A firm rents inspection equipment to duct cleaners and hygiene inspectors. It needs a small tracked robot that drives into sheet-metal air-conditioning ducts, shows the operator the way in and out, and brings back the dust from a measured patch of floor. Today a worker cuts an opening at every sampling point.

Customers drive the robot off ledges, knock it against flanges and return it dirty. Everything that the sampled dust passes must open without tools and be reachable with a brush, so that one sample doesn't spoil the next. The firm's own workshop changes worn parts.

The robot must take the firm's 11.1 V, 4 Ah lithium packs (65 × 22 × 74 mm, XT30 plug). It is controlled over 2.4 GHz radio, or through an RJ45 cable where the duct blocks radio. A usual shift is four samples an hour, with driving for a quarter of the time. Ducts are dry, dusty and indoors.

The maker is a small instrument builder with machining, assembly and electronics benches. Its suppliers cover casting, forging, sheet metal, plastics, rubber, printing, springs, plating and circuit boards.

| Need | Target or limit |
|---|---|
| Volume | 200 a year |
| Sample | 50 cm² of duct floor |
| Size, camera level and aerial off | 350 × 180 × 120 mm at most |
| Mass, ready to run | 4.5 kg at most |
| Step | 60 mm |
| Slope | 40° |
| Speed | 10 m/min at least |
| View ahead | straight up to straight down |
| View behind | straight back |
| Lost command | stops within 1 s, holds on the slope |
| Peak power | 70 W at most |
| Usual shift on one pack | 5 h |
| Cost to make | €2,500 |

## Design

## What the step and the slope ask

I size the drive at the mass limit. On 40°, 4.5 kg pulls back with 4.5 × 9.81 × sin 40° = 28.4 N. The belt's pitch radius is 34.4 mm, so each track needs 28.4 × 0.0344 / 2 = 0.49 N m. A 25 mm planetary gearmotor rated at 0.73 N m leaves room for drag. At 61 rpm and 216 mm a turn it drives at 13.2 m/min. The nearly empty pack decides the gear: one a tenth slower would give 12 m/min at 11.1 V, but only 12 × 9 / 11.1 = 9.7 m/min at 9 V.

The step decides where the weight goes. The axles stand 225 mm apart and 38.75 mm high, and I estimate the centre of mass at 50 mm height. Pitched at 45°, the robot tips over an edge of 38.75 × (1 − cos 45°) + (112.5 + a − 50) × sin 45°, where a is how far the weight lies ahead of the middle. With a = 0 that is 56 mm, which is too little. With a = 28 it is 75 mm.

Driven front flippers would also do it, but they add axes for customers to break. Rear drive would put the motors and heavy wheels at the wrong end and bring the centre of mass behind the middle. So the front wheels drive and are steel, while the idlers are pocketed aluminium. The battery stands upright in the left cheek, also ahead of the middle.

## Fitting motors beside a camera

The camera needs the middle of the nose, so no motor can cross it. Each cheek is 28 mm thick. A motor 41.5 mm long fits only if it reaches out into its own wheel. It sits in a steel sleeve, and the wheel runs on that sleeve on two sealed 30 × 37 × 4 bearings. Belt tension therefore goes into the hull and not into the gearbox. A flat coupling floats on two pins and passes on torque alone.

The belt is natural rubber moulded round nine turns of polyester cord, with 74 round teeth at 9 mm pitch. A linked chain would offer dust a joint at every pitch. Two acetal rollers carry the lower run on each side, and three skids catch it once it is pushed up by 0.5 mm. The idler slides 2 mm either way for tension.

## Seeing up, down and back

A fixed 150° lens stops 15° short of straight up and straight down, so the front camera tilts: 90° up and 110° down. Its head and arm weigh about 0.2 kg, roughly 30 mm from the axis, or 0.06 N m. The servo is rated at 0.09.

A landing off a ledge could strip the servo's gears. A C-spring therefore clasps one pin of the arm and one of the servo's trunnion. It holds with 21 N at 7.1 mm, gives way at 0.15 N m, and brings the head back to its aim. A slipping clutch would also relieve the gears but lose the aim. A second, fixed camera looks out of the tail.

## Fifty square centimetres in one turn

A straight scraper needs a slide inside a long seal. A turning arm needs one shaft and a round lip. A rubber blade reaching 39.9 mm sweeps π × 39.9² = 50.0 cm², inside a cup of 80.6 mm bore.

The arm is also the nozzle: its lip runs 1.2 mm over the floor just ahead of the blade. Dust goes up into a ring-shaped manifold, along one straight duct and into a bag. The blower returns the air to the cup, so little dust from outside the patch is drawn in. At an estimated 1.7 L/s, the 80 mm² duct carries air at 21 m/s.

The head's load is estimated at 0.10 N m, against the worm gearmotor's rated 0.18. Four magnets hold the arm, a pin drives it, and it pulls off by hand. The bag's connector slides down out of its rails, and a magnetic lid closes the chamber.

## Lowering the cup on an uneven floor

The cup stands 12.5 mm above the floor when raised, and the lift travels 15 mm. The last 2.5 mm go into springs, which follow the floor. Each of four springs then presses with about 2.75 N. With the sampler's weight, about 15.6 N hold lip and blade down.

An M4 screw on a small gearmotor drives the lift. A cam would be quicker, but the screw holds without current. Raising takes an estimated 38 N of the rated 60, and the full stroke lasts about 13 s. The left pair of 6 mm rods guides; the bushes on the right pair float, so the two pairs can't fight.

## Making 200 a year for €2,500

The hull is milled from one 6061 billet. It aligns the axles, rods and camera seat, with side walls down to 2.5 mm. A casting would need a tool and still need all those seats machined. The deck is milled too, and both are anodised against scuffs.

Wheels, sleeves, axles and caps are turned. The bridge, hatch, clip and side covers are laser-cut, and so are the seals of foam, felt and rubber sheet.

The cost aim decides the sampler body. Its ducts and undercuts would need a mould with many slides, or several pieces to bond, so it is printed in resin. The module tray and socket holder are printed in nylon. Money for tools goes where the shape or the material demands it: belt, cup lip and track frame. The frame is PC-ABS with 0.6° of draft, parted at the face that the side cover hides.

Motors, track drivers, video encoders and the radio module are bought. One controller board does the rest.

## Wires that move, plugs that can be swapped

Two loops follow the lift, each tied at both ends. The head motor's is 60 mm long and needs 43; the blower's is 48 and needs 30. The camera's leads cross near the tilt axis through split grommets.

Battery and main switch plug in side by side. The switch therefore has a three-way header with an empty middle way, and a swapped plug closes no circuit.

## Building it, and mending it after a hire

Tail fittings and running gear go onto the hull first. The sampler and lift are built on the bench and lowered in, followed by the camera, tray and controller. The deck closes on a foam gasket squeezed from 1.5 to 1 mm.

To change a belt, the workshop takes one screw out of the belly, pulls off the frame with its cover, and snaps off the wheel caps. The idler's lock bolts are then reached through its wheel, and its tension screw from the tail. The battery lies behind a hatch with two thumb screws.

## Check against the brief

- **Sample:** met for area, 50.0 cm². How much dust is recovered is to be tested.
- **Cleaning:** met for arm, bag, lid and lip, which come off by hand. A brush then reaches the manifold and duct. Changing the blade itself takes a key for two M2 screws, so a spare arm with its blade must come with each robot; it isn't in the model yet. Missed for the blower: it opens only with tools, and the finest dust can pass the bag and reach it. A fine filter ahead of its inlet, taken out by hand through the bag's lid, must stop that dust; its room above the bag and its cost in airflow have to be worked out.
- **Size:** met, at most 305 × 160 × 100 mm. Looking straight up, the camera rises to about 142 mm, so it can't do that in the lowest ducts.
- **Mass:** about 4 kg by adding up the pieces, which leaves 0.5 kg for brakes, filter and lens guards; to be weighed.
- **Step:** 75 mm by geometry, if the centre of mass lies 28 mm ahead of the middle as estimated. Grip on the step's face is to be tested. Backward, a = −28 gives only 36 mm: missed where the robot can't turn. Weight at the middle and axles 243 mm apart would give 62 mm both ways; this has to be worked out.
- **Slope:** met for torque. Grip must reach tan 40° = 0.84, which dusty sheet may not allow; it is to be tested, with softer belts or belly magnets if it falls short.
- **Speed:** met at the pack's nominal 11.1 V, with 13.2 m/min. On a nearly empty pack, at 9 V, it falls to about 13.2 × 9 / 11.1 = 10.7 m/min. This is to be measured, since a loaded motor can slow down more than its voltage does.
- **View:** met, 90° up and 110° down, with a fixed camera behind.
- **Pack and control:** met: the bay is 66 × 23 × 76 mm with an XT30 socket, and the model has radio and RJ45. Radio range is to be tested.
- **Falls and knocks:** not shown. The front lens stands 6.5 mm proud and the rear one 9.5 mm, so both need guards. A fall off the step can load the tilt gears with 0.35 N m, over the servo's peak of 0.28, so its maker must confirm their strength.
- **Lost command:** to be tested with the firmware. While the pack is live, the processor is to stop the drives after 0.5 s and hold the tracks with the motors, which takes 0.49 of their rated 0.73 N m. There is no brake, so with a flat or switched-off pack the hold is missed and the robot can roll back. It could hit someone below, so each track motor must get a spring-applied brake that grips when the current fails; its room in the cheek and its drain on the pack have to be worked out. The model below lacks these brakes, the blower's fine filter and the lens guards, and can't be released without them.
- **Peak power:** not shown; an estimated 6 A × 11.1 V = 67 W, close to the limit, provided that the tracks stand while the blower runs. The same current from a fresh pack at 12.6 V would be 76 W, which is too much, so the controller must then dim the lamps until the total is within 70 / 12.6 = 5.55 A. This is to be measured.
- **Shift:** 44 Wh / 8.35 W = 5.3 h before brakes, an estimate to be tested. A pack that has lost 6% of its capacity misses the 5 h, so the firm must say when it retires packs, and the draw be cut to suit. To keep the 5 h, the brakes may add at most 44 / 5 − 8.35 = 0.45 W on average. Steady driving without samples would cut the 5.3 h to about 3.5 h, and brakes would shorten that further.
- **Volume:** 200 a year suits these processes.
- **Cost:** not costed; quotes must settle it before release, brakes, filter and lens guards included. The printed sampler, the bought modules and the few moulds serve it; the milled hull works against it.

design.py (build123d, millimetres) builds the pieces and their assembly, and ends with product, the parts list, where each made piece names the folder of its shop programs. Its other words: bodies: what moves as one, the first standing still; joins: how the copies of a body hold; joints: a tree, each at 0 in the pose drawn; stops: copies that meet at the end of a range; couples: gears, screws, belts and cables; followers: pushed along until they touch; rolls: how it runs on the floor; springs: their two ends; cables: drawn only; order: each copy with the way it comes from, and how far; show: about six seconds of the product at work; along: threaded on before the wire is fixed; in_place: wound, tied or threaded where it sits; yearly: how many are made in a year; spec: the ratings, loads, sizes and flows of such a product; drives: what moves each axis; tools: tool points with their payload; tolerances: datums, sizes and fits that matter, by piece. Part 1 of 4:

FILE: design.py
"""Tracked robot that takes 50 cm2 dust samples inside air-conditioning ducts. The nose points to -x, the left side to -y."""

from math import asin, atan, cos, degrees, pi, radians, sin, tan

from build123d import *


# ---------------------------------------------------------------- threads and holes
PITCH = {1.6: 0.35, 2: 0.4, 2.5: 0.45, 3: 0.5, 4: 0.7}
TAP_DRILL = {2: 1.6, 2.5: 2.05, 3: 2.5, 4: 3.3}
CLEAR = {1.6: 1.8, 2: 2.4, 2.5: 2.9, 3: 3.4, 4: 4.5}
SINK_D = 6.72  # head of ISO 10642 M3
COUNTERBORE = {2.5: 5, 3: 6}
LEAD_IN = 0.3
PRESS, BEARING_PRESS = 0.03, 0.014  # interference of pins, and of the spindle's outer rings (N6)
GASKET_T, GASKET_ROOM = 1.5, 1  # all foam gaskets are squeezed by a third
INSERT_D, INSERT_L, INSERT_HOLE = 4, 4, 5.5  # brass insert M3

# ---------------------------------------------------------------- tracks
LUG_PITCH, WHEEL_TEETH, RUN_TEETH = 9, 24, 25
AXLE_X = RUN_TEETH * LUG_PITCH / 2
AXLE_Z = 38.75  # also the radius over the lugs
TRACK_Y, TRACK_W = 70, 20
BELT_BACK_R, BELT_LAND_R = 36, 33.3
LUG_ROOT_W, LUG_TIP_W = 6.8, 6
TOOTH_R, TOOTH_W = 2.4, 15.6  # round inner teeth
CORD_D, CORD_R, CORD_TURNS, CORD_PITCH = 0.8, 34.4, 9, 1.8  # on the pitch line, with rubber all round each turn
CORD_RIB_W = 0.6  # in each land, the mark of the mould's rib that the cord is wound on
GAP_R = 2.6  # the wheel's gap for a tooth

# Along an axle, heights count outward from the hull's side.
WHEEL_IN, WHEEL_OUT, WHEEL_RIM = 3, 21, 2
CAP_D, CAP_T = 66, 2
CAP_SKIN, CAP_SEAT_D, CAP_PLAY, CAP_SPIGOT_L, CAP_SPIGOT_BORE = 1, 58.6, 0.1, 4.2, 54
CAP_RING, CAP_RING_AT, CAP_GROOVE, CAP_DETENT = (56, 1.5), 2.2, (56.4, 2), (58.9, 1.5)  # O-ring that snaps the cap in; grooves as diameter and width
WHEEL_RECESS, WHEEL_LIP_D = 16.5, 35
# The motors lie in the nose, in steel sleeves and wheels, and the idlers are light: with its weight 28 ahead of the middle the robot tips over a step of 76
IDLER_POCKETS, IDLER_POCKET_R, IDLER_POCKET_W, IDLER_POCKET_ARC, IDLER_POCKET_DEPTH = 6, 24.7, 8.8, 34, 11.5
WHEEL_BEARING = (30, 37, 4)  # 6706
BEARING_AT, JOURNAL_PLAY, WHEEL_BOND = 6, 0.014, 0.02  # the inner rings slide on (g6); the thin outer rings are bonded with retaining compound, and so keep their clearance
JOURNAL_SHOULDER_D = 32.4
RING_GROOVE_D, RING_GROOVE_W, RING_OD, RING_T = 29, 1, 32.4, 0.9  # spiral retaining ring for a 30 shaft
RING_AT = BEARING_AT + 2 * WHEEL_BEARING[2]
FLANGE_T = 2.5
SLEEVE_FLANGE_D, SLEEVE_PCD, SLEEVE_PILOT_L, SLEEVE_BORE = 50, 41, 6, 25.2
MOTOR_FACE, SLEEVE_WALL = 15, 2.5
SLEEVE_END = MOTOR_FACE + SLEEVE_WALL
MOTOR_D, MOTOR_GEAR_L, MOTOR_CAN_D, MOTOR_CAN_L = 25, 27, 24, 14.5  # 25 mm brushless planetary gear motor
MOTOR_BOSS_D, MOTOR_PCD, MOTOR_SHOULDER = 10, 18, 2.8
MOTOR_OUTLET_D, MOTOR_OUTLET_H, MOTOR_OUTLET_AT = 3.6, 2, 32  # its lead leaves the can upward, so far behind its face
SHAFT_D, SHAFT_FLAT = 6, 0.5  # the head motor's shaft has one flat so deep, a track motor's two
DRIVE_PIN_D, DRIVE_PIN_L, DRIVE_PIN_R, DRIVE_PIN_AT = 4, 10, 24, 11.5
COUPLING_L, COUPLING_W, COUPLING_T, COUPLING_SLOT_W = 53, 14, 4, 4.3
IDLER_FLANGE_D, IDLER_BORE, IDLER_FLOOR, IDLER_END = 38, 26, 5, 16
IDLER_SHANK_D, IDLER_SHANK_L, IDLER_TRAVEL, IDLER_LOCK = 8, 7.5, 2, 7.5
TENSION_IN, TENSION_SEAT = 4.5, 6.5  # tension screw: inside the hull's side, and ahead of its tail
ROLLER_X, ROLLER_D, ROLLER_W, ROLLER_BORE, ROLLER_HUB_D = 3.5 * LUG_PITCH, 24, 16.4, 6.1, 11
ROLLER_Z = AXLE_Z - (BELT_LAND_R - TOOTH_R) + ROLLER_D / 2
ROLLER_PIN_D, ROLLER_PIN_L, ROLLER_PIN_IN = 6, 24, 4
COVER_T, COVER_H, COVER_END_R, COVER_HALF = 1.5, 62.4, 36, 92  # when the belt's teeth bear on skid or rail, its land is still 1.6 from the cover's edge
FRAME_T, RAIL_Y, RAIL_T, RAIL_END, SKID_REACH, FRAME_DRAFT = 21.3, 30.4, 2.2, 90, 20, 0.6  # the track's frame behind the side cover
COVER_PEG_D, COVER_PEG_H, COVER_PEG_X, COVER_PEG_Y = 1.8, 1, 70, RAIL_Y - RAIL_T / 2  # four pegs in notches of its edge place the cover for bonding
FRAME_HUB_AT, FRAME_BAR_W, FRAME_PIN_HOLE = 17, 6, 6.3  # the bar that holds the roller pins' ends
FRAME_PEGS = [(-70, 20, 5, 1.8), (0, 28, 8, 7.3), (70, 20, 5, 1.8)]  # x, z, diameter and length; a screw from the belly pins the long one
PEG_PLAY, PEG_SHOULDER, PEG_SCREW_IN, PEG_SCREW_L, PEG_CROSS_D = 0.2, 2, 4.5, 25, 3.1

# ---------------------------------------------------------------- deck
DECK_TOP, DECK_STEP, DECK_T = 100, 2.5, 2.5
DECK_HALF, CROWN_HALF = 65, 52
DECK_FRONT, DECK_REAR = -136, 148
NOSE_X, NOSE_SLOPE = -124, 0.5
RAMP_X, RAMP_FOOT_X, RAMP_SLOPE = 78, 116, 0.25
BLEND_R = 10.5
NOTCH_HALF, DECK_NOTCH_X = 29, -81
RIM_Z = DECK_TOP - DECK_STEP - DECK_T
TAIL_TOP = DECK_TOP - (RAMP_FOOT_X - RAMP_X) * RAMP_SLOPE
CUP_X = 19  # the sampler's axis
SCREW_PITCH, ROD_Y = 50, 42
RODS = [(CUP_X + s * SCREW_PITCH / 2, y) for y in (-ROD_Y, ROD_Y) for s in (-1, 1)]
CHEEK_SCREWS = [(CUP_X - 1.5 * SCREW_PITCH, y) for y in (-ROD_Y, ROD_Y)]
DECK_POCKET, DECK_FIELD_HALF, DECK_SKIN = (-42, 76, 49), 36, 1.6  # from x, to x, half width; thinner between the rows of screws
# A foam gasket closes the bay. The deck stands over it on two bosses of the cheeks and on four columns that are shimmed to suit, and two lugs hold its tail down
HULL_TOP = RIM_Z - GASKET_ROOM
DECK_GASKET_W, DECK_GASKET_X, DECK_GASKET_FLARE, DECK_GASKET_WEB, CHEEK_BOSS_D = 4, (-133, 142), (-116, -106), (100, 104), 6  # it follows the cheeks' steps at the flare
DECK_LUG, DECK_LUG_Z, DECK_LUG_HOLE = (8, 7, 8), 83, 3.2

# ---------------------------------------------------------------- hull
HULL_HALF, HULL_FRONT, HULL_REAR, BELLY_Z = 57, -135, 141, 12
HULL_NOSE_R, BILGE_R = 5, 12
BUMPER_X, BUMPER_Y, BUMPER_Z = 148.5, 52, (56, 66, 80)
RECESS_DEPTH, RECESS_FOOT, RECESS_HEAD = 3, (-106, 66), (-118, 98)  # the step in each cheek, as x and z
STEP_BLEND_R, STEP_BLEND_L = 12, 31  # rounds the step off, from its head down to behind the track
WALL, SIDE_WALL, SUMP_WALL, TAIL_WALL = 3, 2.5, 4.5, 7
FLOOR_Z, SUMP_Z, LEDGE_Z = 16, 25, 51  # the three levels of the bay
TAIL_POCKET = (110, 131, -47, 47, 14)  # thins the floor behind the sampler: x from and to, y from and to, floor
CORNER_R, PAD_RUN = 8.5, 1.5  # of the deep pockets; a pad's flank runs so far for each mm that it rises
BULKHEAD_X, CHIN_X, CHIN_Z = -49, -59, 40  # under the camera's sweep the bulkhead stands forward, round the plug's pocket
IDLER_WALL, IDLER_WALL_X, RIB_WALL, RIB_HALF = 9, 104, 7.5, 4.5  # pads for the idler axles and the frames' long pegs
MOTOR_BORE, MOTOR_BORE_DEPTH = 26, 26.8  # blind, so that it lets no dust in
LEAD_SLOT_W, LEAD_SLOT_R, LEAD_SLOT_DEPTH = 6.5, 21.5, 20  # the motor's lead slides in along this slot, which the sleeve's flange covers
TOWER_CORNER, HATCH_BOSS, PLUG_WALL_Y = (-30, -28.5), (-24, -30, -20), 9  # walls round battery, hatch screw and plug
BATTERY_X, BATTERY_Y, BATTERY = -65, -42.5, (65, 22, 74)  # three 21700 cells
BATTERY_PLAY, BATTERY_ROOF, PAD_T = 1, 90, 3
PLUG_AT, PLUG_ROOF, PLUG_POCKET = (-39.5, -13), 37, (-54, -32, 7)  # x from and to, and its end in y: 22 x 16 for a finger and 22 x 17 for the thumb
XT30, XT30_PITCH, XT30_CUP = (10.2, 5.2, 12), 5, (2, 3.5)  # the socket; its solder cups as diameter and length
HOLDER_D, HOLDER_L, HOLDER_NECK_D, HOLDER_NECK_L, HOLDER_PLAY = 13, 9, 11, 4, 0.2  # insulates the socket from the hull
HOLDER_SEAT, HOLDER_WAY_D = 5, 3.6
HATCH_T, HATCH_X, HATCH_SCREW_X, HATCH_EDGE_Y = 2, (-110.5, -21.5), (-104, -28), -28
HATCH_LAP, HATCH_PLAY = 3, 0.5
SERVO_POCKET = (-107, -61, 37, 54, 55)  # x from and to, y from and to, floor
SERVO_WAY_Y, SERVO_WAY_W, SERVO_WAY_Z = 49.5, 6.5, 86
CHEEK_POCKET = (-94, -52, 33, 53, 50)  # open to the belly: x from and to, y from and to, roof
CHEEK_THREAD, BLOCK_THREAD, HATCH_THREAD, SLEEVE_THREAD = 6.5, 7, 9, 6.5  # depths
NOSE_HOLE_X, NOSE_HOLE_D, NOSE_HOLE_FLOOR = -116.5, 13, 44  # a track motor's plug and lead come up this hole
MOTOR_WAY_Y, MOTOR_WAY_W, MOTOR_WAY_Z = 47.5, 4.5, 91.5  # and go on in this groove under the deck
GROMMET_AT = (-10, 84.5)  # y and z
TRAY_SCREW_Y, TRAY_SCREW_Z = 42.5, 64.5
REAR_CAMERA_Z, REAR_LAMP_Y = 39, 23
SOCKET_Y, SOCKET_Z, SOCKET_HOLE, SWITCH_HOLE = 25, 72, 20.2, 16.2
SMA_D, SMA_HOLE = 6.35, 6.5  # SMA, 1/4-36
ANTENNA_X, ANTENNA_Z, ANTENNA_LEAN = 169, 79, 4
ANTENNA_L, ANTENNA_D, ANTENNA_TIP_D, ANTENNA_STRAIGHT = 172, 11, 6.5, 60

# ---------------------------------------------------------------- camera
TILT_X, TILT_Z, TILT_UP, TILT_DOWN = -94, 87.5, 90, 110
HEAD_FRONT, HEAD_SEAM, HEAD_REAR, HEAD_HALF, HEAD_BOTTOM = -141.5, -121, -106, 27, 60
HEAD_BROW, HEAD_CHIN_R = (2.6, 4.5), 1.5
LENS_Z, LENS_HOLE, CAMERA_SCREW_Y = 82, 13.5, 11
CAMERA_SEAT_X = -131.5
HEAD_POCKET = (46, 29, 78.5, 8.5)  # width, height, middle, corner
ARM_LIP, ARM_LIP_WALL, ARM_BACK_WALL = 1.5, 1.6, 3
HEAD_SCREWS, HEAD_SCREW_SEAT = [(0, 96.3), (-23.3, 63.7), (23.3, 63.7)], 4  # y and z
HEAD_THREAD = 6
LAMPS = [(y, z) for y in (-18, 18) for z in (73, 87.5)]
LAMP_D, LAMP_POCKET_D, LAMP_DEPTH = 10, 10.4, 5.5
LEAD_SEAL_HOLE, LEAD_SEAL_D, LEAD_SEAL_L, LEAD_D, LEAD_APART = 3, 3.3, 2.5, 0.8, 0.7  # two-way seal for the leads of lamps and blower
LAMP_T, LAMP_NOTCH_AT, LAMP_PAD_Y = 1.2, 3.6, 2.3  # the leads come through a notch in the board to the pads on its front
WINDOW_D, WINDOW_SEAT_D, WINDOW_T = 12, 12.4, 1.5
ARM_T, ARM_TAIL, ARM_R = 9.5, 9.5, 4
TRUNNION_DISC_D, TRUNNION_DISC_T, TRUNNION_BOSS_D, TRUNNION_BOSS_H = 18, 2, 12, 2
TRUNNION_SEAT_D, TRUNNION_SEAT_DEPTH = 5, 3
TRUNNION_D, TRUNNION_PLAY, TILT_BUSH = 8, 0.04, (10, 15, 8)  # bush: outside, flange, length
# A servo saver joins arm and trunnion: a C-spring clasps a pin of each with 21 N, and 12 N more for each mm that they part.
# It gives from 0.15 N m, takes up the hardest landing off the step within 19 degrees and 0.35 N m, and brings the head back to where the servo stands
SAVER_R, SAVER_T, SAVER_W, SAVER_GRIP, SAVER_FREE = 7.1, 0.8, 5, 0.3, 12  # its ends are drawn a little into the pins, and it is wound so many degrees further still
SAVER_POCKET_D, SAVER_POCKET_DEPTH, SAVER_HUB_D, SAVER_PLAY = 16.5, 5.2, 11.8, 0.02
SAVER_PIN_D, SAVER_PIN_HOLE, TRUNNION_PIN_L, ARM_PIN_L, ARM_PIN_AT = 2, 1.98, 4, 6, 2.8
E_CLIP, E_CLIP_MOUTH, E_CLIP_PLAY = (6, 12, 0.7), 5.2, 0.05  # DIN 6799, keeps the arm on the trunnion
BLOCK_X, BLOCK_T, BLOCK_Z, BLOCK_SCREW_X, BLOCK_SCREW_SEAT = (-113, -62), 8, 80, (-109, -66), 4  # its top is level with the hull's, and foam seals its ends
BLOCK_SEAT_Y = 46.5
SERVO, SERVO_NOSE, SERVO_EARS = (23.5, 10, 16.5), 5.5, (-8.5, 21)  # slim wing servo
SPLINE_D, SPLINE_ROOT_D, SPLINE_TEETH, SPLINE_L, SPLINE_SOCKET, SPLINE_PILOT = 4, 3.5, 15, 3.5, 3.1, (3.4, 4.6)

# ---------------------------------------------------------------- sampler: raised, about its own axis
# The air goes round a closed loop: under the nozzle's lip at the blade, up its riser into the manifold, along one straight duct into the bag, through the blower, and back into the cup.
# The blower gives 1.7 L/s at 2.8 kPa, of which the bag takes 0.6: 23 m/s over the floor, 34 in the riser, 21 in the duct. With clamp, bag and lip off, a brush reaches all that the dust passes.
CUP_BORE, CUP_D, CUP_RIM_D, CUP_BARB_D, CUP_BARB_H, CUP_WALL = 80.6, 86, 83, 84, 0.9, 2
CUP_RIM_Z, CUP_SHOULDER_Z, CUP_CEILING, CUP_ROOF = 14.2, 16, 23.6, 34.5
LIP_STRETCH, LIP_SHELF_T, LIP_FOOT_Z, LIP_FOOT_W = 0.8, 0.6, 12.5, 0.5  # the cup stands on the lip's foot, with the blade 0.5 into the floor
SKIRT_ROOT, SKIRT_L, SKIRT_T, SKIRT_FLARE = (82, 13.2), 3.4, 0.5, 60  # root as diameter and z; flared so far from upright, 2 to 5 N lay it flat
BOX_X, BOX_HALF, BOX_R, BOX_TOP = (41, 85), 36, 5, 41
BELLY_GAP, WIPER_GRIP, WIPER_REACH, WIPER_T = 1.5, 0.3, 4, 1  # a thin felt wiper closes the gap round the sampler, and drags with 3.4 N at most
MANIFOLD_D, MANIFOLD_ROOF, MANIFOLD_BOSS_D, MANIFOLD_BOSS_Z = 48, 33, 26, 28.7
# A rubber washer turns with the clamp. Its free rim, 4.5 wide, is bent 0.2 by a bead under the cup's ceiling, and the suction draws it on: 0.8 N, or 0.024 N m of the head's 0.10.
CLAMP_SEAL, CLAMP_LEDGE_D, CLAMP_LEDGE_Z, SEAL_BEAD_D, SEAL_BEAD_R = (46.1, 59, 0.5), 50, 22.6, 57, 0.7
DUCT_W, DUCT_H, DUCT_R, DUCT_Z = 11, 8, 3, 29
RETURN_X, RETURN_Y, RETURN_Z, RETURN_OPENS_X = (52, 74), (26, 34), (20.5, 33), 15
CHAMBER_X, CHAMBER_HALF, CHAMBER_R, CHAMBER_ROOF = (48, 81), 24.5, 3, 38.5
GRILLE_X, GRILLE_Y, GRILLE_W, GRILLE_DROP = 54, 4, 1.2, 1  # two bars keep the bag off the blower's inlet
# The connector slides up into two rails, and comes straight down by its two cheeks: 7 N, with 14.5 of room for a finger on each side.
CONNECTOR_HALF, CONNECTOR_T, CONNECTOR_EAR, CONNECTOR_EAR_Z, CONNECTOR_PLAY = 10, 2, 2.5, 26, 0.3
CONNECTOR_BORE, CONNECTOR_SPIGOT_D, CONNECTOR_SPIGOT_L, CONNECTOR_BEAD_D, CONNECTOR_BEAD_L = 11.6, 14, 10, 15, 3
CHEEK_L, CHEEK_H, CHEEK_T = 9.5, 7, 1.5
CONNECTOR_SEAL, CONNECTOR_SEAL_ROOM, CONNECTOR_RAIL_T, CONNECTOR_LEAD_IN = (12, 18, 2), 1.4, 1.8, (0.8, 4)
CONNECTOR_X = CHAMBER_X[0] + CONNECTOR_SEAL_ROOM + CONNECTOR_T
BAG_W, BAG_SPAN, BAG_L, BAG_T = 46, (-12.3, 8.3), 28, 0.5  # a pouch of 41 cm2; its span is under and over the duct's axis
BLOWER_AT, BLOWER, BLOWER_INLET_D, BLOWER_PEG = (63, 0), (40, 20), 22, 17
COLLAR_D, COLLAR_PLAY = 5.6, 0.4  # collars round the screws leave the gaskets their room
HOOD_WALL, HOOD_HALF, HOOD_FLANGE_T = 1.6, 26.5, 4
HOOD_SCREWS = [(x, y) for x in (45.5, 80.5) for y in (-31.5, 31.5)]
HOOD_LEAD_AT = (50, -22.8)
LID_X, LID_T, LID_SEAL_W, LID_PEG_D = sum(CHAMBER_X) / 2, 1, 2, 3  # the lid is the same either way round and either side up
LID_L, LID_NOTCH_W, LID_NOTCH_Y, LID_NAIL_Y, LID_NAIL_DEPTH = 41, 8, 30.5, (28, 34.5), 3
LID_MAGNETS, LID_PEGS = ([(s * x, y) for s in (-1, 1) for y in (-31, 31)] for x in (14, 7.5))
MAGNET_D, MAGNET_T, MAGNET_HOLE = 6, 3, 6.2
HOUSING_TURN = -30  # the head motor points ahead and to the right
HOUSING_Z, HOUSING_H = CUP_ROOF + GASKET_ROOM, 18
HOUSING_TOP = HOUSING_Z + HOUSING_H
HOUSING_EARS, HOUSING_EAR_T, HOUSING_EAR_R = [(-8, -27), (-8, 27)], 4, 4.5
HOUSING_POCKET, HOUSING_POCKET_FLOOR = (-20.5, -10, -13.5, 13.5, 4.5), 2
HOUSING_SCREW_SEAT, HOUSING_PEG_D, HOUSING_PEG_H, HOUSING_PAD_D, HOUSING_THROAT_D = 12, 5.7, 2, 8, 13.6
GEARBOX_BOSS_D, GEARBOX_BOSS_H, HOUSING_PILOT_D, HOUSING_PILOT_L = 10, 0.8, 10.05, 0.9
GEARBOX, GEARBOX_END, GEARBOX_R = (46, 32, 25), 14.5, 3  # worm gear motor 46 x 32
GEARBOX_SCREWS = [(x, y) for x in (-25, 8) for y in (-9, 9)]
WORM_CAN_D, WORM_CAN_L, WORM_SHAFT_L = 24.4, 31, 14
SEAL, SEAL_ROOM = (12, 16, 3), 3.5  # lip seal G 12 x 16 x 3
SPINDLE_BEARING, SPINDLE_PLAY = (10, 15, 4), 0.016  # 6700; the spindle slides into the inner rings by hand
SPINDLE_FLANGE_D, SPINDLE_FLANGE_T, SPINDLE_Z, SPINDLE_TOP, SPINDLE_SCREW_Z = 24, 2.5, 25.5, 52.3, 48.6  # the set screw's end stands over the upper inner ring, and keeps the spindle in
SPINDLE_SOCKET_D, SPINDLE_SOCKET, SPINDLE_HOLE_D, SPINDLE_KEY_WAY = 6.05, 14, 13, 3.4
# The clamp turns anticlockwise, seen from above. Its arm is the nozzle: a hood ahead of the blade, whose lip runs 1.2 over the floor.
CLAMP_D, CLAMP_Z, CLAMP_T, CLAMP_HUB_D, CLAMP_PLAY, CLAMP_PILOT_L = 46, 21.8, 2.7, 26.4, 0.1, 1
NOZZLE_R, NOZZLE_W, NOZZLE_WALL, NOZZLE_LIP_Z, NOZZLE_ROOF, NOZZLE_CORNER_R = 39.6, 10, 1.2, 13.7, 17.6, 3.2
RISER_D, RISER_AT = 8, (16.8, 5.3)
CLAMP_PIN_D, CLAMP_PIN_L, CLAMP_PIN_OUT, CLAMP_PIN_R, CLAMP_PIN_HOLE = 3, 6, 2.4, 9, 3.2
CLAMP_MAGNET_PCD = 16.6  # four hold 34 N, 150 times the clamp's weight
BLADE_X, BLADE_T, BLADE_TOP, BLADE_HOLE = (-1, 39.9), 1, 21.6, 2.2  # its reach sweeps 50 cm2
CLIP_END, CLIP_Z, CLIP_T, CLIP_SCREW_X, CLIP_SCREW_Z = 39, 15.5, 1.5, (5, 31), 19.4

# ---------------------------------------------------------------- lift
# On a level floor the float gives 2.5, and a spring on each of the four rods presses with 2.75 N. With the sampler's weight, 15.6 N act at the cup's middle; skirt, blade and wiper take 8 to 12.4.
LIFT_STROKE, LIFT_FLOAT = 15, 5
ROD_D, ROD_L, ROD_PLAY, ROD_THREAD, ROD_SEAT = 6, 46.2, 0.1, 6.5, 1.2  # each stands in a seat of the floor
ROD_SPIGOT_D, ROD_SPIGOT_L, ROD_SPIGOT_PLAY, ROD_FLATS, ROD_FLATS_AT = 4.5, 1.8, 0.04, 5, (1.7, 5.2)  # and in a hole of the bridge, reamed for the two that guide
ROD_Z = FLOOR_Z - ROD_SEAT
BRIDGE_Z, BRIDGE_T, BRIDGE_LOOSE_D = ROD_Z + ROD_L, 2, 4.7
EAR_R, EAR_T, EAR_Z, EAR_FOOT = 6.5, 5, (33, 56), (4, 2, 2)  # the feet meet the hull's floor beside the wiper
BUSH_D, BUSH_PLAY, BUSH_FLANGE_D, BUSH_FLANGE_T = 8, 0.1, 12, 1  # bonded with the rods in them, so that they line up
BALANCE_ROOT_Y, BALANCE_HOLE = 30, 8.8  # the right ears: their bushes float, and only seat the springs
TOWER_Y, TOWER_T, STOP_X, STOP_W = -36, 7, 13, 5
CARRIAGE_Z, CARRIAGE_T, CARRIAGE_HALF, CARRIAGE_HOLE = 49, 6, 5.3, 6.1
CARRIAGE_WAY_X, CARRIAGE_WAY_D = 4.9, 4  # the driver reaches the motor's screws through these
NUT_Y, NUT_LAND, LIFT_SCREW_L, LIFT_MOTOR_HOLES, LIFT_MOTOR_THREAD = -46.5, 4, 32, 9, 2.2
LIFT_WASHER = (1.7, 4, 0.3)
FLAG_Y, FLAG_W, FLAG_T, FLAG_END = -44.5, 4.4, 2, 43
SPRING_OD, SPRING_Z = 8, EAR_Z[0] + EAR_T + BUSH_FLANGE_T
SEAL_SPRING = (0.5, 4, 16, CARRIAGE_Z - SPRING_Z)  # on the left rods, under the carriage: wire, active coils, free and fitted length
BALANCE_SPRING = (0.6, 24, 58, BRIDGE_Z - SPRING_Z)  # on the right rods, under the bridge; raising the sampler against them takes 38 N, with all friction
LEG_X, LEG_W, LEG_FOOT, LEG_SLOT_W, BEND_R = 37, 14, 25, 6, 2
BRIDGE_CROSS_X, BRIDGE_IN_Y = (24, 31), 36.5
LIMIT, LIMIT_HOLES, LIMIT_FREE, LIMIT_PUSH = (12.8, 6.5, 5.8), 6.5, 5.9, 0.65  # subminiature microswitch
LIMIT_SET_D, LIMIT_PLATE = 3.2, (11, 4.2, 2)  # wide holes and a tapped plate let each switch be set by 0.6 either way
LIMIT_Z = (CARRIAGE_Z - LIFT_STROKE - LIMIT_FREE + LIMIT_PUSH, CARRIAGE_Z + FLAG_T + LIMIT_FREE - LIMIT_PUSH)

# ---------------------------------------------------------------- electrics
LOWER_L, UPPER_L = 18, 14  # standoffs under and over the controller
COLUMN_SHIM = (3, 6, 0.5)  # DIN 988; chosen from 0.1 to 1.2, so that each column's top stands over the cheeks' bosses as drawn, within 0.05
BOARD_L, BOARD_W, BOARD_T, BOARD_R, BOARD_HOLE = 100, 96, 1.6, 3, 3.2
BOARD_NOTCH, BOARD_CORNER = (18, 9), (3, 21.5)  # round the lift motor and the battery's wall
BOARD_Z = BRIDGE_Z + BRIDGE_T + LOWER_L
DECK_CEILING = BOARD_Z + BOARD_T + COLUMN_SHIM[2] + UPPER_L
TRAY_X, TRAY_Z, TRAY_L, TRAY_W, TRAY_T, TRAY_BOSS_D, TRAY_BOSS_H, TRAY_PILOT = 96, 66, 36, 96, 2, 5, 3, 1.7
TRAY_ARM_W, TRAY_ARM_PILOT, TRAY_LEG = 7, (2.4, 8), (8, 47, 54)  # pilot: diameter and depth; leg: length, y from and to
DRIVER, DRIVER_X, DRIVER_Z = (28, 13), 82, 58.5  # a track motor's driver, on the side wall
ENCODER, ENCODER_Y, ROUTER = (32, 32), 30, (34, 24)
MODULE_T, MODULE_HOLE_IN, MODULE_PARTS_H = 1.6, 2.5, 4
MODULE_Z = TRAY_Z + TRAY_T + TRAY_BOSS_H
# The controller's sockets: x and y on the board, and the number of ways.
SOCKETS = {"battery": (37, -33, 2), "switch": (37, -21.5, 3), "left driver": (44, -7, 6), "right driver": (44, 22, 6), "lift motor": (0, -28, 6), "limit switches": (35, -43, 4),
           "head motor": (-44, 24, 2), "blower": (45, -43, 2), "servo": (-44, 36, 3), "front lamps": (-43, -20, 4), "rear lamps": (44, 36, 2), "modules": (44, 7.5, 4)}
POWER_PITCH, SIGNAL_PITCH = 3.96, 2  # JST VH and PH

# ---------------------------------------------------------------- lanes of the wiring
BEND, POLES = 3.2, ("black", "red")  # bend radius in diameters
BOARD_TOP, MODULE_TOP, MODULE_FRONT, MODULE_REAR = BOARD_Z + BOARD_T, MODULE_Z + MODULE_T + MODULE_PARTS_H, TRAY_X - 14, TRAY_X + 14
OVERHEAD, UNDER_BOARD, POWER_Z, RISER_X, SIDE_GAP_Y, REAR_LANE = 94, 72, BOARD_TOP + 2.5, 72.5, -50.2, 128.5
VIDEO_D, MOTOR_LEAD_D, MOTOR_LANE_Y, MOTOR_LANE_Z = 1.8, 2.4, 53.2, 92
TIE_MOUNT, TIE_Z, TIE_BORE, TIE_W = (7, 10, 1), 3.1, 2.5, 2.5  # a tie holds each end of the lift's two loops
GEARBOX_TIE, BULKHEAD_TIE, HOOD_TIE_Y = (-23, 70.5), (13.5, 76), -13  # along the face, and z

# ---------------------------------------------------------------- catalogue sizes of the standoffs and the grommet
STANDOFF_AF, STANDOFF_THREAD = 5.5, 6
GROMMET_HOLE, GROMMET_NECK, GROMMET_HEAD, GROMMET_BARB, GROMMET_WAYS = 12, 13.2, (14.5, 1.5), (13.6, 3), 4.4  # split, so that the plugs pass the bare hole first

ON_BASE = (Align.CENTER, Align.CENTER, Align.MIN)
CUT, FLIP = Mode.SUBTRACT, Rot(X=180)
UP, DOWN, AHEAD, BACK, LEFT, RIGHT = (0, 0, 1), (0, 0, -1), (-1, 0, 0), (1, 0, 0), (0, -1, 0), (0, 1, 0)


# ---------------------------------------------------------------- sketches and cutters that many pieces share
def facing(at, way):
    """A place whose z points that way."""
    return Plane(origin=at, z_dir=way).location


def side_plane(y):
    """Sketch x and z here; its normal points to the left."""
    return Plane.XZ.offset(-y)


def outline(corners, plane=Plane.XY):
    """A closed sketch through corners (u, v) or (u, v, fillet radius)."""
    with BuildSketch(plane) as sketch:
        with BuildLine():
            Polyline([c[:2] for c in corners], close=True)
        make_face()
        for u, v, radius in (c for c in corners if len(c) == 3):
            fillet(sketch.vertices().sort_by_distance((u, v, 0))[0], radius)
    return sketch.sketch


def panel(u0, u1, v0, v1, radius=0, plane=Plane.XY):
    """A rectangle between its edges."""
    with BuildSketch(plane) as sketch:
        with Locations(((u0 + u1) / 2, (v0 + v1) / 2)):
            if radius * 2 == v1 - v0:
                SlotOverall(u1 - u0, v1 - v0)
            elif radius:
                RectangleRounded(u1 - u0, v1 - v0, radius)
            else:
                Rectangle(u1 - u0, v1 - v0)
    return sketch.sketch


def half_section(corners):
    """What a turned piece is revolved from: corners are (diameter, z)."""
    return outline([(d / 2, *rest) for d, *rest in corners], Plane.XZ)


def hole(d, depth):
    return Solid.make_cylinder(d / 2, depth, Plane.XY.offset(-depth))


def seat(d, depth):
    """A fitting bore with its lead-in."""
    return hole(d, depth).fuse(Solid.make_cone(d / 2, d / 2 + LEAD_IN, LEAD_IN, Plane.XY.offset(-LEAD_IN)))


def peg(d, length):
    """It points down, and has a lead-in."""
    return hole(d, length - LEAD_IN).fuse(Solid.make_cone(d / 2 - LEAD_IN, d / 2, LEAD_IN, Plane.XY.offset(-length)))


def tapped(d, depth):
    """A blind thread, drilled three pitches deeper."""
    return hole(d, depth).fuse(hole(TAP_DRILL[d], depth + 3 * PITCH[d]))


def countersunk(depth):
    return hole(CLEAR[3], depth).fuse(Solid.make_cone(0, SINK_D / 2, SINK_D / 2, Plane.XY.offset(-SINK_D / 2)))


def counterbored(d, head_depth, depth):
    return hole(CLEAR[d], depth).fuse(hole(COUNTERBORE[d], head_depth))


def lamp_seat(depth):
    """The leads' hole lies toward +x, clear of the metal under the LED."""
    return hole(WINDOW_SEAT_D, WINDOW_T).fuse(hole(LAMP_POCKET_D, LAMP_DEPTH), Pos(LAMP_NOTCH_AT, 0) * hole(LEAD_SEAL_HOLE, depth))


def bolt_circle(pcd):
    return [(pcd / 2 * cos(radians(a)), pcd / 2 * sin(radians(a))) for a in range(45, 360, 90)]


def double_d():
    """Corners of the hole for a 6 mm shaft with two flats."""
    r = SHAFT_D / 2 + 0.02
    half = degrees(asin((r - SHAFT_FLAT) / r))
    return [(r * sin(radians(a)), r * cos(radians(a))) for middle in (0, 180) for a in (middle - half + k * half / 6 for k in range(13))]


def spline_shape():
    """Corners of the servo's serrated spline."""
    return [(d / 2 * cos(k * pi / SPLINE_TEETH), d / 2 * sin(k * pi / SPLINE_TEETH)) for k, d in enumerate((SPLINE_D, SPLINE_ROOT_D) * SPLINE_TEETH)]


# ---------------------------------------------------------------- hull and deck
def rim_line(front, rear, under=0):
    """The deck's underside from nose to tail, or a line so far under it."""
    knee, head = (x + s * under * tan(atan(slope) / 2) for x, s, slope in ((NOSE_X - DECK_STEP / NOSE_SLOPE, 1, NOSE_SLOPE), (RAMP_X + DECK_STEP / RAMP_SLOPE, -1, RAMP_SLOPE)))
    top, tail = RIM_Z - under, TAIL_TOP - DECK_T - under
    return [(front, top - (knee - front) * NOSE_SLOPE), (knee, top, BLEND_R - under), (head, top, BLEND_R - under), (head + (top - tail) / RAMP_SLOPE, tail, BLEND_R + under), (rear, tail)]


def crown_line():
    """The deck's top, from nose to tail."""
    return [(DECK_FRONT, DECK_TOP - (NOSE_X - DECK_FRONT) * NOSE_SLOPE), (NOSE_X, DECK_TOP, BLEND_R), (RAMP_X, DECK_TOP, BLEND_R), (RAMP_FOOT_X, TAIL_TOP, BLEND_R), (DECK_REAR, TAIL_TOP)]


def hull_profile(ridge=()):
    """A ridge across the rim is the stock of the cheeks' bosses."""
    (foot, chin, brow), rim = BUMPER_Z, rim_line(HULL_FRONT, HULL_REAR, GASKET_ROOM)
    return outline([*rim[:2], *ridge, *rim[2:], (BUMPER_X, brow, 8), (BUMPER_X, chin, 12), (HULL_REAR, foot, BLEND_R),
                    (HULL_REAR, BELLY_Z, BILGE_R), (HULL_FRONT, BELLY_Z, BILGE_R)], side_plane(0))


def hull_plan(notch_end=BULKHEAD_X):
    right = [(notch_end, NOTCH_HALF, CORNER_R), (HULL_FRONT, NOTCH_HALF, 2), (HULL_FRONT, HULL_HALF, HULL_NOSE_R),
             (BUMPER_X, HULL_HALF), (BUMPER_X, BUMPER_Y), (HULL_REAR, BUMPER_Y, 6.5)]
    return outline(right + [(x, -y, *r) for x, y, *r in reversed(right)])


def chin_step():
    return panel(CHIN_X - 2 * CORNER_R, BULKHEAD_X, -NOTCH_HALF, NOTCH_HALF, CORNER_R)


def upper_bay():
    front, rear, side, r, (x, y) = BULKHEAD_X + WALL, HULL_REAR - WALL, HULL_HALF - SIDE_WALL, CORNER_R, TOWER_CORNER
    return outline([(front, side, r), (rear, side, r), (rear, -side, r), (x, -side, r), (x, y, 6), (front, y, r)])


def lower_bay(wall):
    """Within side walls so thick, the pads on them, and the battery's corner."""
    front, rear, side, rib, pad, r = BULKHEAD_X + WALL, HULL_REAR - TAIL_WALL, HULL_HALF - wall, HULL_HALF - RIB_WALL, HULL_HALF - IDLER_WALL, CORNER_R
    rib_foot, (boss_x, boss_y, waist_y), plug_x = RIB_HALF + PAD_RUN * (side - rib), HATCH_BOSS, TOWER_CORNER[0]
    right = [(-rib_foot, side, r), (-RIB_HALF, rib, 2), (RIB_HALF, rib, 2), (rib_foot, side, r), (IDLER_WALL_X - PAD_RUN * (side - pad), side, r), (IDLER_WALL_X, pad, 2), (rear, pad, r)]
    corner = [(boss_x, -side, r), (boss_x, boss_y, r), (plug_x, waist_y, r), (plug_x, PLUG_WALL_Y, 7), (front, PLUG_WALL_Y, r)]
    return outline([(front, side, r), *right, *[(x, -y, r) for x, y, r in reversed(right)], *corner])


def sampler_plan(grow=0):
    with BuildSketch() as plan:
        Circle(CUP_D / 2 + grow)
        add(panel(0, BOX_X[1] + grow, -BOX_HALF - grow, BOX_HALF + grow, BOX_R + grow))
    return plan.sketch


def xt30_plan(grow=0):
    x, y = XT30[0] / 2 + grow, XT30[1] / 2 + grow
    return panel(-x, x, -y, y, 2 + grow)


def battery_bay():
    length, width = BATTERY[0] + BATTERY_PLAY, BATTERY[1] + BATTERY_PLAY
    return panel(BATTERY_X - length / 2, BATTERY_X + length / 2, BATTERY_Y - width / 2, BATTERY_Y + width / 2, width / 2)


def plug_pocket():
    """The battery's bay, and a lobe that leaves it at a tangent."""
    x0, x1, end = PLUG_POCKET
    with BuildSketch() as plan:
        add(battery_bay())
        add(outline([(x0, BATTERY_Y), (x1, BATTERY_Y), (x1, end, 7), (x0, end, 7)]))
        fillet(plan.vertices().sort_by_distance((x0, BATTERY_Y + BATTERY[1] / 2, 0))[0], 3)
    return plan.sketch


def hatch_outline(outer, inset):
    """Over the battery, with a lobe over the plug's pocket."""
    front, rear, edge, r = HATCH_X[0] + inset, HATCH_X[1] - inset, HATCH_EDGE_Y - inset, 6.5 - inset
    lap = HATCH_LAP - inset
    x0, x1, tip = PLUG_POCKET[0] - lap, PLUG_POCKET[1] + lap, PLUG_POCKET[2] + lap
    return outline([(front, outer, r), (rear, outer, r), (rear, edge, r), (x1, edge, 0.5 + inset), (x1, tip, 9 - inset), (x0, tip, 9 - inset), (x0, edge, 0.5 + inset), (front, edge, r)])


def hatch_recess():
    return hatch_outline(-HULL_HALF - 10, 0)


def block_seat():
    return panel(BLOCK_X[0] - GASKET_ROOM, BLOCK_X[1] + GASKET_ROOM, NOTCH_HALF - 8, BLOCK_SEAT_Y, 3.5)


def servo_way():
    return panel(SERVO_POCKET[1] - 10, BULKHEAD_X + 12, SERVO_WAY_Y - SERVO_WAY_W / 2, SERVO_WAY_Y + SERVO_WAY_W / 2, SERVO_WAY_W / 2)


def motor_way(side):
    return panel(NOSE_HOLE_X - MOTOR_WAY_W / 2, TOWER_CORNER[0] + 5, side * MOTOR_WAY_Y - MOTOR_WAY_W / 2, side * MOTOR_WAY_Y + MOTOR_WAY_W / 2, MOTOR_WAY_W / 2)


def cheek_recess(y):
    return outline([RECESS_HEAD, (*RECESS_FOOT, 3.5), (HULL_FRONT - 5, RECESS_FOOT[1]), (HULL_FRONT - 5, RECESS_HEAD[1])], side_plane(y))


STEP_BLEND_W = (STEP_BLEND_R**2 - (STEP_BLEND_R - RECESS_DEPTH) ** 2) ** 0.5


def step_plane(side):
    """On the hull's side at the step's head, with x across the step toward the tail and y down along it."""
    run, drop = RECESS_FOOT[0] - RECESS_HEAD[0], RECESS_HEAD[1] - RECESS_FOOT[1]
    return Plane(origin=(RECESS_HEAD[0], side * HULL_HALF, RECESS_HEAD[1]), x_dir=(drop, 0, run), z_dir=RIGHT)


def step_blend(side):
    """What the blend takes off."""
    with BuildPart() as blend:
        with BuildSketch(Plane.XZ):
            with BuildLine():
                Polyline((STEP_BLEND_W, 0), (0, 0), (0, -side * RECESS_DEPTH))
                RadiusArc((0, -side * RECESS_DEPTH), (STEP_BLEND_W, 0), side * STEP_BLEND_R)
            make_face()
        extrude(amount=STEP_BLEND_L, dir=RIGHT)
    return step_plane(side) * blend.part


def lead_slot(y):
    with BuildSketch(side_plane(y)) as slot:
        with Locations((-AXLE_X, AXLE_Z + LEAD_SLOT_R / 2)):
            SlotOverall(LEAD_SLOT_R, LEAD_SLOT_W, rotation=90)
    return slot.sketch


def idler_slot(y):
    r = IDLER_SHANK_D / 2 + 0.125
    return panel(AXLE_X - IDLER_TRAVEL - r, AXLE_X + IDLER_TRAVEL + r, AXLE_Z - r, AXLE_Z + r, r, side_plane(y))


PEG_SCREW_X, PEG_SCREW_REACH = FRAME_PEGS[1][0], FRAME_PEGS[1][1] - BELLY_Z  # its thread begins over the peg

def make_hull():
    with BuildPart() as hull:
        extrude(hull_profile(), HULL_HALF, both=True)
        extrude(hull_plan(CHIN_X), DECK_TOP, dir=UP, mode=Mode.INTERSECT)
        with Locations(*[(x, y, RIM_Z) for x, y in CHEEK_SCREWS]):
            add(hole(CHEEK_BOSS_D, GASKET_ROOM))
        # bays, open to the deck
        for sketch, floor in ((chin_step(), CHIN_Z), (upper_bay(), LEDGE_Z), (lower_bay(SIDE_WALL), SUMP_Z), (lower_bay(SUMP_WALL), FLOOR_Z), (panel(*TAIL_POCKET[:4], CORNER_R), TAIL_POCKET[4]),
                              (panel(*SERVO_POCKET[:4], CORNER_R), SERVO_POCKET[4]), (block_seat(), BLOCK_Z), (servo_way(), SERVO_WAY_Z), (motor_way(-1), MOTOR_WAY_Z), (motor_way(1), MOTOR_WAY_Z)):
            extrude(Pos(Z=floor) * sketch, DECK_TOP, dir=UP, mode=CUT)
        # openings in the belly
        for sketch, roof in ((Pos(CUP_X, 0) * sampler_plan(BELLY_GAP), FLOOR_Z), (plug_pocket(), PLUG_ROOF), (battery_bay(), BATTERY_ROOF),
                             (hatch_recess(), BELLY_Z + HATCH_T), (panel(*CHEEK_POCKET[:4], CORNER_R), CHEEK_POCKET[4])):
            extrude(sketch, roof, dir=UP, mode=CUT)
        with Locations(*[(NOSE_HOLE_X, y, RIM_Z) for y in (-ROD_Y, ROD_Y)]):
            add(hole(NOSE_HOLE_D, RIM_Z - NOSE_HOLE_FLOOR), mode=CUT)
        with Locations(*[(x, y, RIM_Z) for x, y in CHEEK_SCREWS]):
            add(tapped(3, CHEEK_THREAD), mode=CUT)
        with Locations(*[(x, NOTCH_HALF + BLOCK_T / 2, BLOCK_Z) for x in BLOCK_SCREW_X]):
            add(tapped(3, BLOCK_THREAD), mode=CUT)
        with Locations(facing((*PLUG_AT, PLUG_ROOF), DOWN)):
            add(hole(HOLDER_NECK_D, LEDGE_Z - PLUG_ROOF).fuse(hole(HOLDER_D, HOLDER_L)), mode=CUT)
        with Locations(*[(x, y, FLOOR_Z) for x, y in RODS]):
            add(hole(ROD_D, ROD_SEAT), mode=CUT)
        with Locations(*[facing((x, y, BELLY_Z), DOWN) for x, y in RODS]):
            add(countersunk(FLOOR_Z - BELLY_Z), mode=CUT)
        with Locations(*[facing((x, BATTERY_Y, BELLY_Z + HATCH_T), DOWN) for x in HATCH_SCREW_X]):
            add(tapped(3, HATCH_THREAD), mode=CUT)
        # both sides: running gear
        for s in (-1, 1):
            y, out = s * HULL_HALF, (0, s, 0)
            recess = cheek_recess(y - s * RECESS_DEPTH).face()
            add(Solid.extrude_taper(recess if recess.normal_at().Y * s > 0 else -recess, Vector(out) * RECESS_DEPTH, -45), mode=CUT)
            add(step_blend(s), mode=CUT)
            extrude(idler_slot(y), IDLER_SHANK_L + 0.5, dir=(0, -s, 0), mode=CUT)
            extrude(lead_slot(y), LEAD_SLOT_DEPTH, dir=(0, -s, 0), mode=CUT)
            with Locations(facing((-AXLE_X, y, AXLE_Z), out)):
                add(seat(WHEEL_BEARING[0], SLEEVE_PILOT_L + 0.5).fuse(hole(MOTOR_BORE, MOTOR_BORE_DEPTH)), mode=CUT)
                with Locations(*bolt_circle(SLEEVE_PCD)):
                    add(tapped(3, SLEEVE_THREAD), mode=CUT)
            with Locations(*[facing((AXLE_X, y, AXLE_Z + k * IDLER_LOCK), out) for k in (-1, 1)]):
                add(hole(4, IDLER_WALL), mode=CUT)
            with Locations(*[facing((x, y, ROLLER_Z), out) for x in (-ROLLER_X, ROLLER_X)]):
                add(seat(ROLLER_PIN_D - PRESS, ROLLER_PIN_IN + 1), mode=CUT)
            for x, z, d, length in FRAME_PEGS:
                with Locations(facing((x, y, z), out)):
                    add(seat(d, length + PEG_PLAY), mode=CUT)
            with Locations(facing((PEG_SCREW_X, y - s * PEG_SCREW_IN, BELLY_Z), DOWN)):
                add(countersunk(PEG_SCREW_REACH).fuse(tapped(3, PEG_SCREW_L + 1)), mode=CUT)
            with Locations(facing((HULL_REAR, y - s * TENSION_IN, AXLE_Z), BACK)):
                add(counterbored(3, TENSION_SEAT, HULL_REAR - AXLE_X), mode=CUT)
        with Locations(facing((BULKHEAD_X, *GROMMET_AT), AHEAD)):
            add(hole(GROMMET_HOLE, WALL), mode=CUT)
        # tail panel
        for d, y, z, depth in ((SMA_HOLE, 0, ANTENNA_Z, WALL), (SOCKET_HOLE, SOCKET_Y, SOCKET_Z, WALL), (SWITCH_HOLE, -SOCKET_Y, SOCKET_Z, WALL), (LENS_HOLE, 0, REAR_CAMERA_Z, TAIL_WALL),
                               *[(2, s * CAMERA_SCREW_Y, REAR_CAMERA_Z, TAIL_WALL) for s in (-1, 1)], *[(CLEAR[3], s * TRAY_SCREW_Y, TRAY_SCREW_Z, WALL) for s in (-1, 1)],
                               *[(DECK_LUG_HOLE, s * TRAY_SCREW_Y, DECK_LUG_Z, WALL) for s in (-1, 1)]):
            with Locations(facing((HULL_REAR, y, z), BACK)):
                add(hole(d, depth), mode=CUT)
        with Locations(*REAR_LAMP_AT):
            add(lamp_seat(TAIL_WALL), mode=CUT)
    return hull.part


def deck_profile():
    return outline(crown_line() + rim_line(DECK_FRONT, DECK_REAR)[::-1], side_plane(0))


def deck_plan():
    right = [(DECK_NOTCH_X, NOTCH_HALF, 1.8), (DECK_FRONT, NOTCH_HALF, 1), (DECK_FRONT, DECK_HALF, 2), (DECK_REAR, DECK_HALF, 2)]
    return outline(right + [(x, -y, r) for x, y, r in reversed(right)])


def deck_pocket(half=DECK_POCKET[2]):
    return panel(DECK_POCKET[0], DECK_POCKET[1], -half, half, CORNER_R)


def deck_lug(side):
    length, width, _ = DECK_LUG
    return panel(HULL_REAR - WALL - length, HULL_REAR - WALL, side * TRAY_SCREW_Y - width / 2, side * TRAY_SCREW_Y + width / 2, 1)


def make_deck():
    with BuildPart() as deck:
        extrude(deck_profile(), DECK_HALF, both=True)
        extrude(deck_plan(), DECK_TOP, dir=UP, mode=Mode.INTERSECT)
        for y0, y1 in ((-DECK_HALF, -CROWN_HALF), (CROWN_HALF, DECK_HALF)):  # the lower edge strips
            extrude(panel(DECK_FRONT, DECK_REAR, y0, y1, plane=Plane.XY.offset(DECK_TOP)), -DECK_STEP, mode=CUT)
        extrude(deck_pocket(), DECK_CEILING, mode=CUT)
        extrude(deck_pocket(DECK_FIELD_HALF), DECK_TOP - DECK_SKIN, mode=CUT)
        with Locations(*[(x, y, DECK_TOP) for x, y in RODS + CHEEK_SCREWS]):
            add(countersunk(DECK_TOP - RIM_Z), mode=CUT)
        for s in (-1, 1):
            extrude(Pos(Z=TAIL_TOP - DECK_T) * deck_lug(s), DECK_LUG[2], dir=DOWN)
            with Locations(facing((HULL_REAR - WALL, s * TRAY_SCREW_Y, DECK_LUG_Z), BACK)):
                add(hole(3, DECK_LUG[0]), mode=CUT)
    return deck.part


def deck_gasket_plan(front, web, rear):
    """Along the rim, and round the camera's notch; on the right cheek it covers the tilt block. A web across the ramp keeps it in shape while it is laid."""
    w, (step, side), recess = DECK_GASKET_W, DECK_GASKET_FLARE, HULL_HALF - RECESS_DEPTH
    nose = NOSE_HOLE_X - NOSE_HOLE_D / 2
    outer = [(BULKHEAD_X, NOTCH_HALF, CORNER_R), (front, NOTCH_HALF), (front, recess), (step, recess), (side, HULL_HALF), (rear, HULL_HALF)]
    right, left = ([(BULKHEAD_X + w, NOTCH_HALF + strip, CORNER_R + w), (nose, NOTCH_HALF + strip, 2), (nose, recess - w, 2), (step, recess - w), (side, HULL_HALF - w), (rear - w, HULL_HALF - w, 6)] for strip in (BLOCK_T, w))
    with BuildSketch() as plan:
        for one, other, mode in ((outer, outer, Mode.ADD), (right, left, CUT)):
            add(outline(one + [(x, -y, *r) for x, y, *r in reversed(other)]), mode=mode)
        add(panel(*web, -HULL_HALF, HULL_HALF))
    return plan.sketch


def make_deck_gasket():
    """Self-adhesive soft foam, as it lies on the deck's underside."""
    front, rear = DECK_GASKET_X
    with BuildPart() as gasket:
        extrude(outline(rim_line(front, rear) + rim_line(front + GASKET_T * sin(atan(NOSE_SLOPE)), rear, GASKET_T)[::-1], side_plane(0)), DECK_HALF, both=True)
        extrude(deck_gasket_plan(DECK_FRONT, DECK_GASKET_WEB, rear), DECK_TOP, dir=UP, mode=Mode.INTERSECT)
    return gasket.part


def make_battery_hatch():
    with BuildPart() as hatch:
        extrude(hatch_outline(HATCH_PLAY - HULL_HALF, HATCH_PLAY), HATCH_T, dir=UP)
        with Locations(*[(x, BATTERY_Y) for x in HATCH_SCREW_X]):
            Hole(CLEAR[3] / 2)
    return hatch.part


def make_battery_pad():
    with BuildPart() as pad:
        with BuildSketch():
            SlotOverall(BATTERY[0] - 20, BATTERY[1] - 2)
        extrude(amount=PAD_T)
    return pad.part


def make_socket_holder():
    """The socket is potted in it; each solder cup and its lead has a way of its own."""
    wide, neck, c = HOLDER_D - HOLDER_PLAY, HOLDER_NECK_D - HOLDER_PLAY, 0.5
    top = HOLDER_L + HOLDER_NECK_L
    with BuildPart() as holder:
        revolve(half_section([(0, 0), (wide, 0), (wide, HOLDER_L), (neck, HOLDER_L), (neck, top - c), (neck - 2 * c, top), (0, top)]), Axis.Z)
        extrude(xt30_plan(HOLDER_PLAY / 2), HOLDER_SEAT, mode=CUT)
        with GridLocations(XT30_PITCH, 0, 2, 1):
            Hole(HOLDER_WAY_D / 2)
    return holder.part


def make_belly_wiper():
    with BuildPart() as wiper:
        with BuildSketch():
            add(sampler_plan(WIPER_REACH))
            add(sampler_plan(-WIPER_GRIP), mode=CUT)
            with Locations(*[(x - CUP_X, y) for x, y in RODS]):
                Circle(ROD_D / 2 + 0.2, mode=CUT)
        extrude(amount=WIPER_T)
    return wiper.part


# ---------------------------------------------------------------- running gear
def belt_stations(offset):
    """Places round the belt, one pitch apart, each with y pointing outward from the line of the wheels' centres."""
    places = []
    for half in (0, 180):
        for k in range(RUN_TEETH + WHEEL_TEETH // 2):
            along = min(k + offset, RUN_TEETH)
            places.append(Rot(Z=half) * Pos(along * LUG_PITCH - AXLE_X, 0) * Rot(Z=(along - k - offset) * 360 / WHEEL_TEETH))
    return places


def track_tread():
    with BuildSketch() as tread:
        SlotCenterToCenter(2 * AXLE_X, 2 * BELT_BACK_R)
        with Locations(*belt_stations(0.5)):
            Polygon((-LUG_ROOT_W / 2, BELT_BACK_R - 0.5), (LUG_ROOT_W / 2, BELT_BACK_R - 0.5), (LUG_TIP_W / 2, AXLE_Z + 0.2), (-LUG_TIP_W / 2, AXLE_Z + 0.2), align=None)
        SlotCenterToCenter(2 * AXLE_X, 2 * AXLE_Z, mode=Mode.INTERSECT)
    return tread.sketch


def make_track_cord():
    """Its helix is drawn as square rings, joined where it steps from turn to turn"""
    width = (CORD_TURNS - 1) * CORD_PITCH + CORD_D
    with BuildPart() as cord:
        with BuildSketch(*[Plane.XY.offset(k * CORD_PITCH - width / 2) for k in range(CORD_TURNS)]):
            SlotCenterToCenter(2 * AXLE_X, 2 * CORD_R + CORD_D)
            SlotCenterToCenter(2 * AXLE_X, 2 * CORD_R - CORD_D, mode=CUT)
        extrude(amount=CORD_D)
        with Locations((0, CORD_R)):
            Box(CORD_D, CORD_D, width)
    return cord.part


def make_track():
    cord = make_track_cord()
    with BuildPart() as track:
        extrude(track_tread(), TRACK_W / 2, both=True)
        with BuildSketch():
            SlotCenterToCenter(2 * AXLE_X, 2 * BELT_LAND_R)
            with Locations(*[place * Pos(0, BELT_LAND_R) for place in belt_stations(0.5)]):
                Rectangle(CORD_RIB_W, 2 * (CORD_R - BELT_LAND_R))
            SlotCenterToCenter(2 * AXLE_X, 2 * CORD_R - CORD_D, mode=Mode.INTERSECT)
        extrude(amount=TRACK_W / 2, both=True, mode=CUT)
        with BuildSketch():
            with Locations(*[place * Pos(0, BELT_LAND_R) for place in belt_stations(0)]):
                Circle(TOOTH_R)
            SlotCenterToCenter(2 * AXLE_X, 2 * BELT_LAND_R + 1, mode=Mode.INTERSECT)
        extrude(amount=TOOTH_W / 2, both=True)
        add(cord, mode=CUT)
    return track.part


def wheel_section():
    d, bore, c = 2 * BELT_LAND_R, WHEEL_BEARING[1] + WHEEL_BOND, LEAD_IN
    return [(WHEEL_LIP_D, WHEEL_IN), (d - 2 * c, WHEEL_IN), (d, WHEEL_IN + c), (d, WHEEL_OUT - c), (d - 2 * c, WHEEL_OUT), (CAP_SEAT_D + 0.8, WHEEL_OUT), (CAP_SEAT_D, WHEEL_OUT - 1),
            (CAP_SEAT_D, WHEEL_RECESS), (bore + 4 * c, WHEEL_RECESS), (bore, WHEEL_RECESS - 2 * c), (bore, BEARING_AT), (WHEEL_LIP_D, BEARING_AT)]


def toothed_wheel():
    """What drive wheel and idler wheel share."""
    with BuildPart() as wheel:
        revolve(half_section(wheel_section()), Axis.Z)
        with Locations((0, 0, WHEEL_OUT - CAP_RING_AT)):
            Cylinder(CAP_DETENT[0] / 2, CAP_DETENT[1], mode=CUT)
        with Locations((0, 0, WHEEL_OUT)), PolarLocations(BELT_LAND_R, WHEEL_TEETH):
            add(hole(2 * GAP_R, WHEEL_OUT - WHEEL_IN - WHEEL_RIM), mode=CUT)
    return wheel.part


def make_drive_wheel():
    with BuildPart() as wheel:
        add(toothed_wheel())
        with Locations((0, 0, WHEEL_RECESS)), PolarLocations(DRIVE_PIN_R, 2):
            add(seat(DRIVE_PIN_D - PRESS, WHEEL_RECESS - WHEEL_IN), mode=CUT)
    return wheel.part


def idler_pocket(k):
    with BuildSketch() as pocket:
        with BuildLine(mode=Mode.PRIVATE):
            arc = CenterArc((0, 0), IDLER_POCKET_R, k * 360 / IDLER_POCKETS, IDLER_POCKET_ARC)
        SlotArc(arc, IDLER_POCKET_W)
    return pocket.sketch


def make_idler_wheel():
    with BuildPart() as wheel:
        add(toothed_wheel())
        for k in range(IDLER_POCKETS):
            extrude(Pos(Z=WHEEL_RECESS) * idler_pocket(k), IDLER_POCKET_DEPTH, dir=DOWN, mode=CUT)
    return wheel.part


def cap_section():
    d, c, inside = CAP_SEAT_D - CAP_PLAY, LEAD_IN, CAP_T - CAP_SKIN
    return [(0, inside), (CAP_SPIGOT_BORE, inside), (CAP_SPIGOT_BORE, -CAP_SPIGOT_L), (d - 2 * c, -CAP_SPIGOT_L), (d, c - CAP_SPIGOT_L), (d, 0), (CAP_D, 0), (CAP_D, CAP_T - 0.6), (CAP_D - 1.2, CAP_T), (0, CAP_T)]


def make_wheel_cap():
    with BuildPart() as cap:
        revolve(half_section(cap_section()), Axis.Z)
        with BuildSketch(Plane.XY.offset(-CAP_RING_AT)):
            Circle(CAP_D / 2)
            Circle(CAP_GROOVE[0] / 2, mode=CUT)
        extrude(amount=CAP_GROOVE[1] / 2, both=True, mode=CUT)
    return cap.part
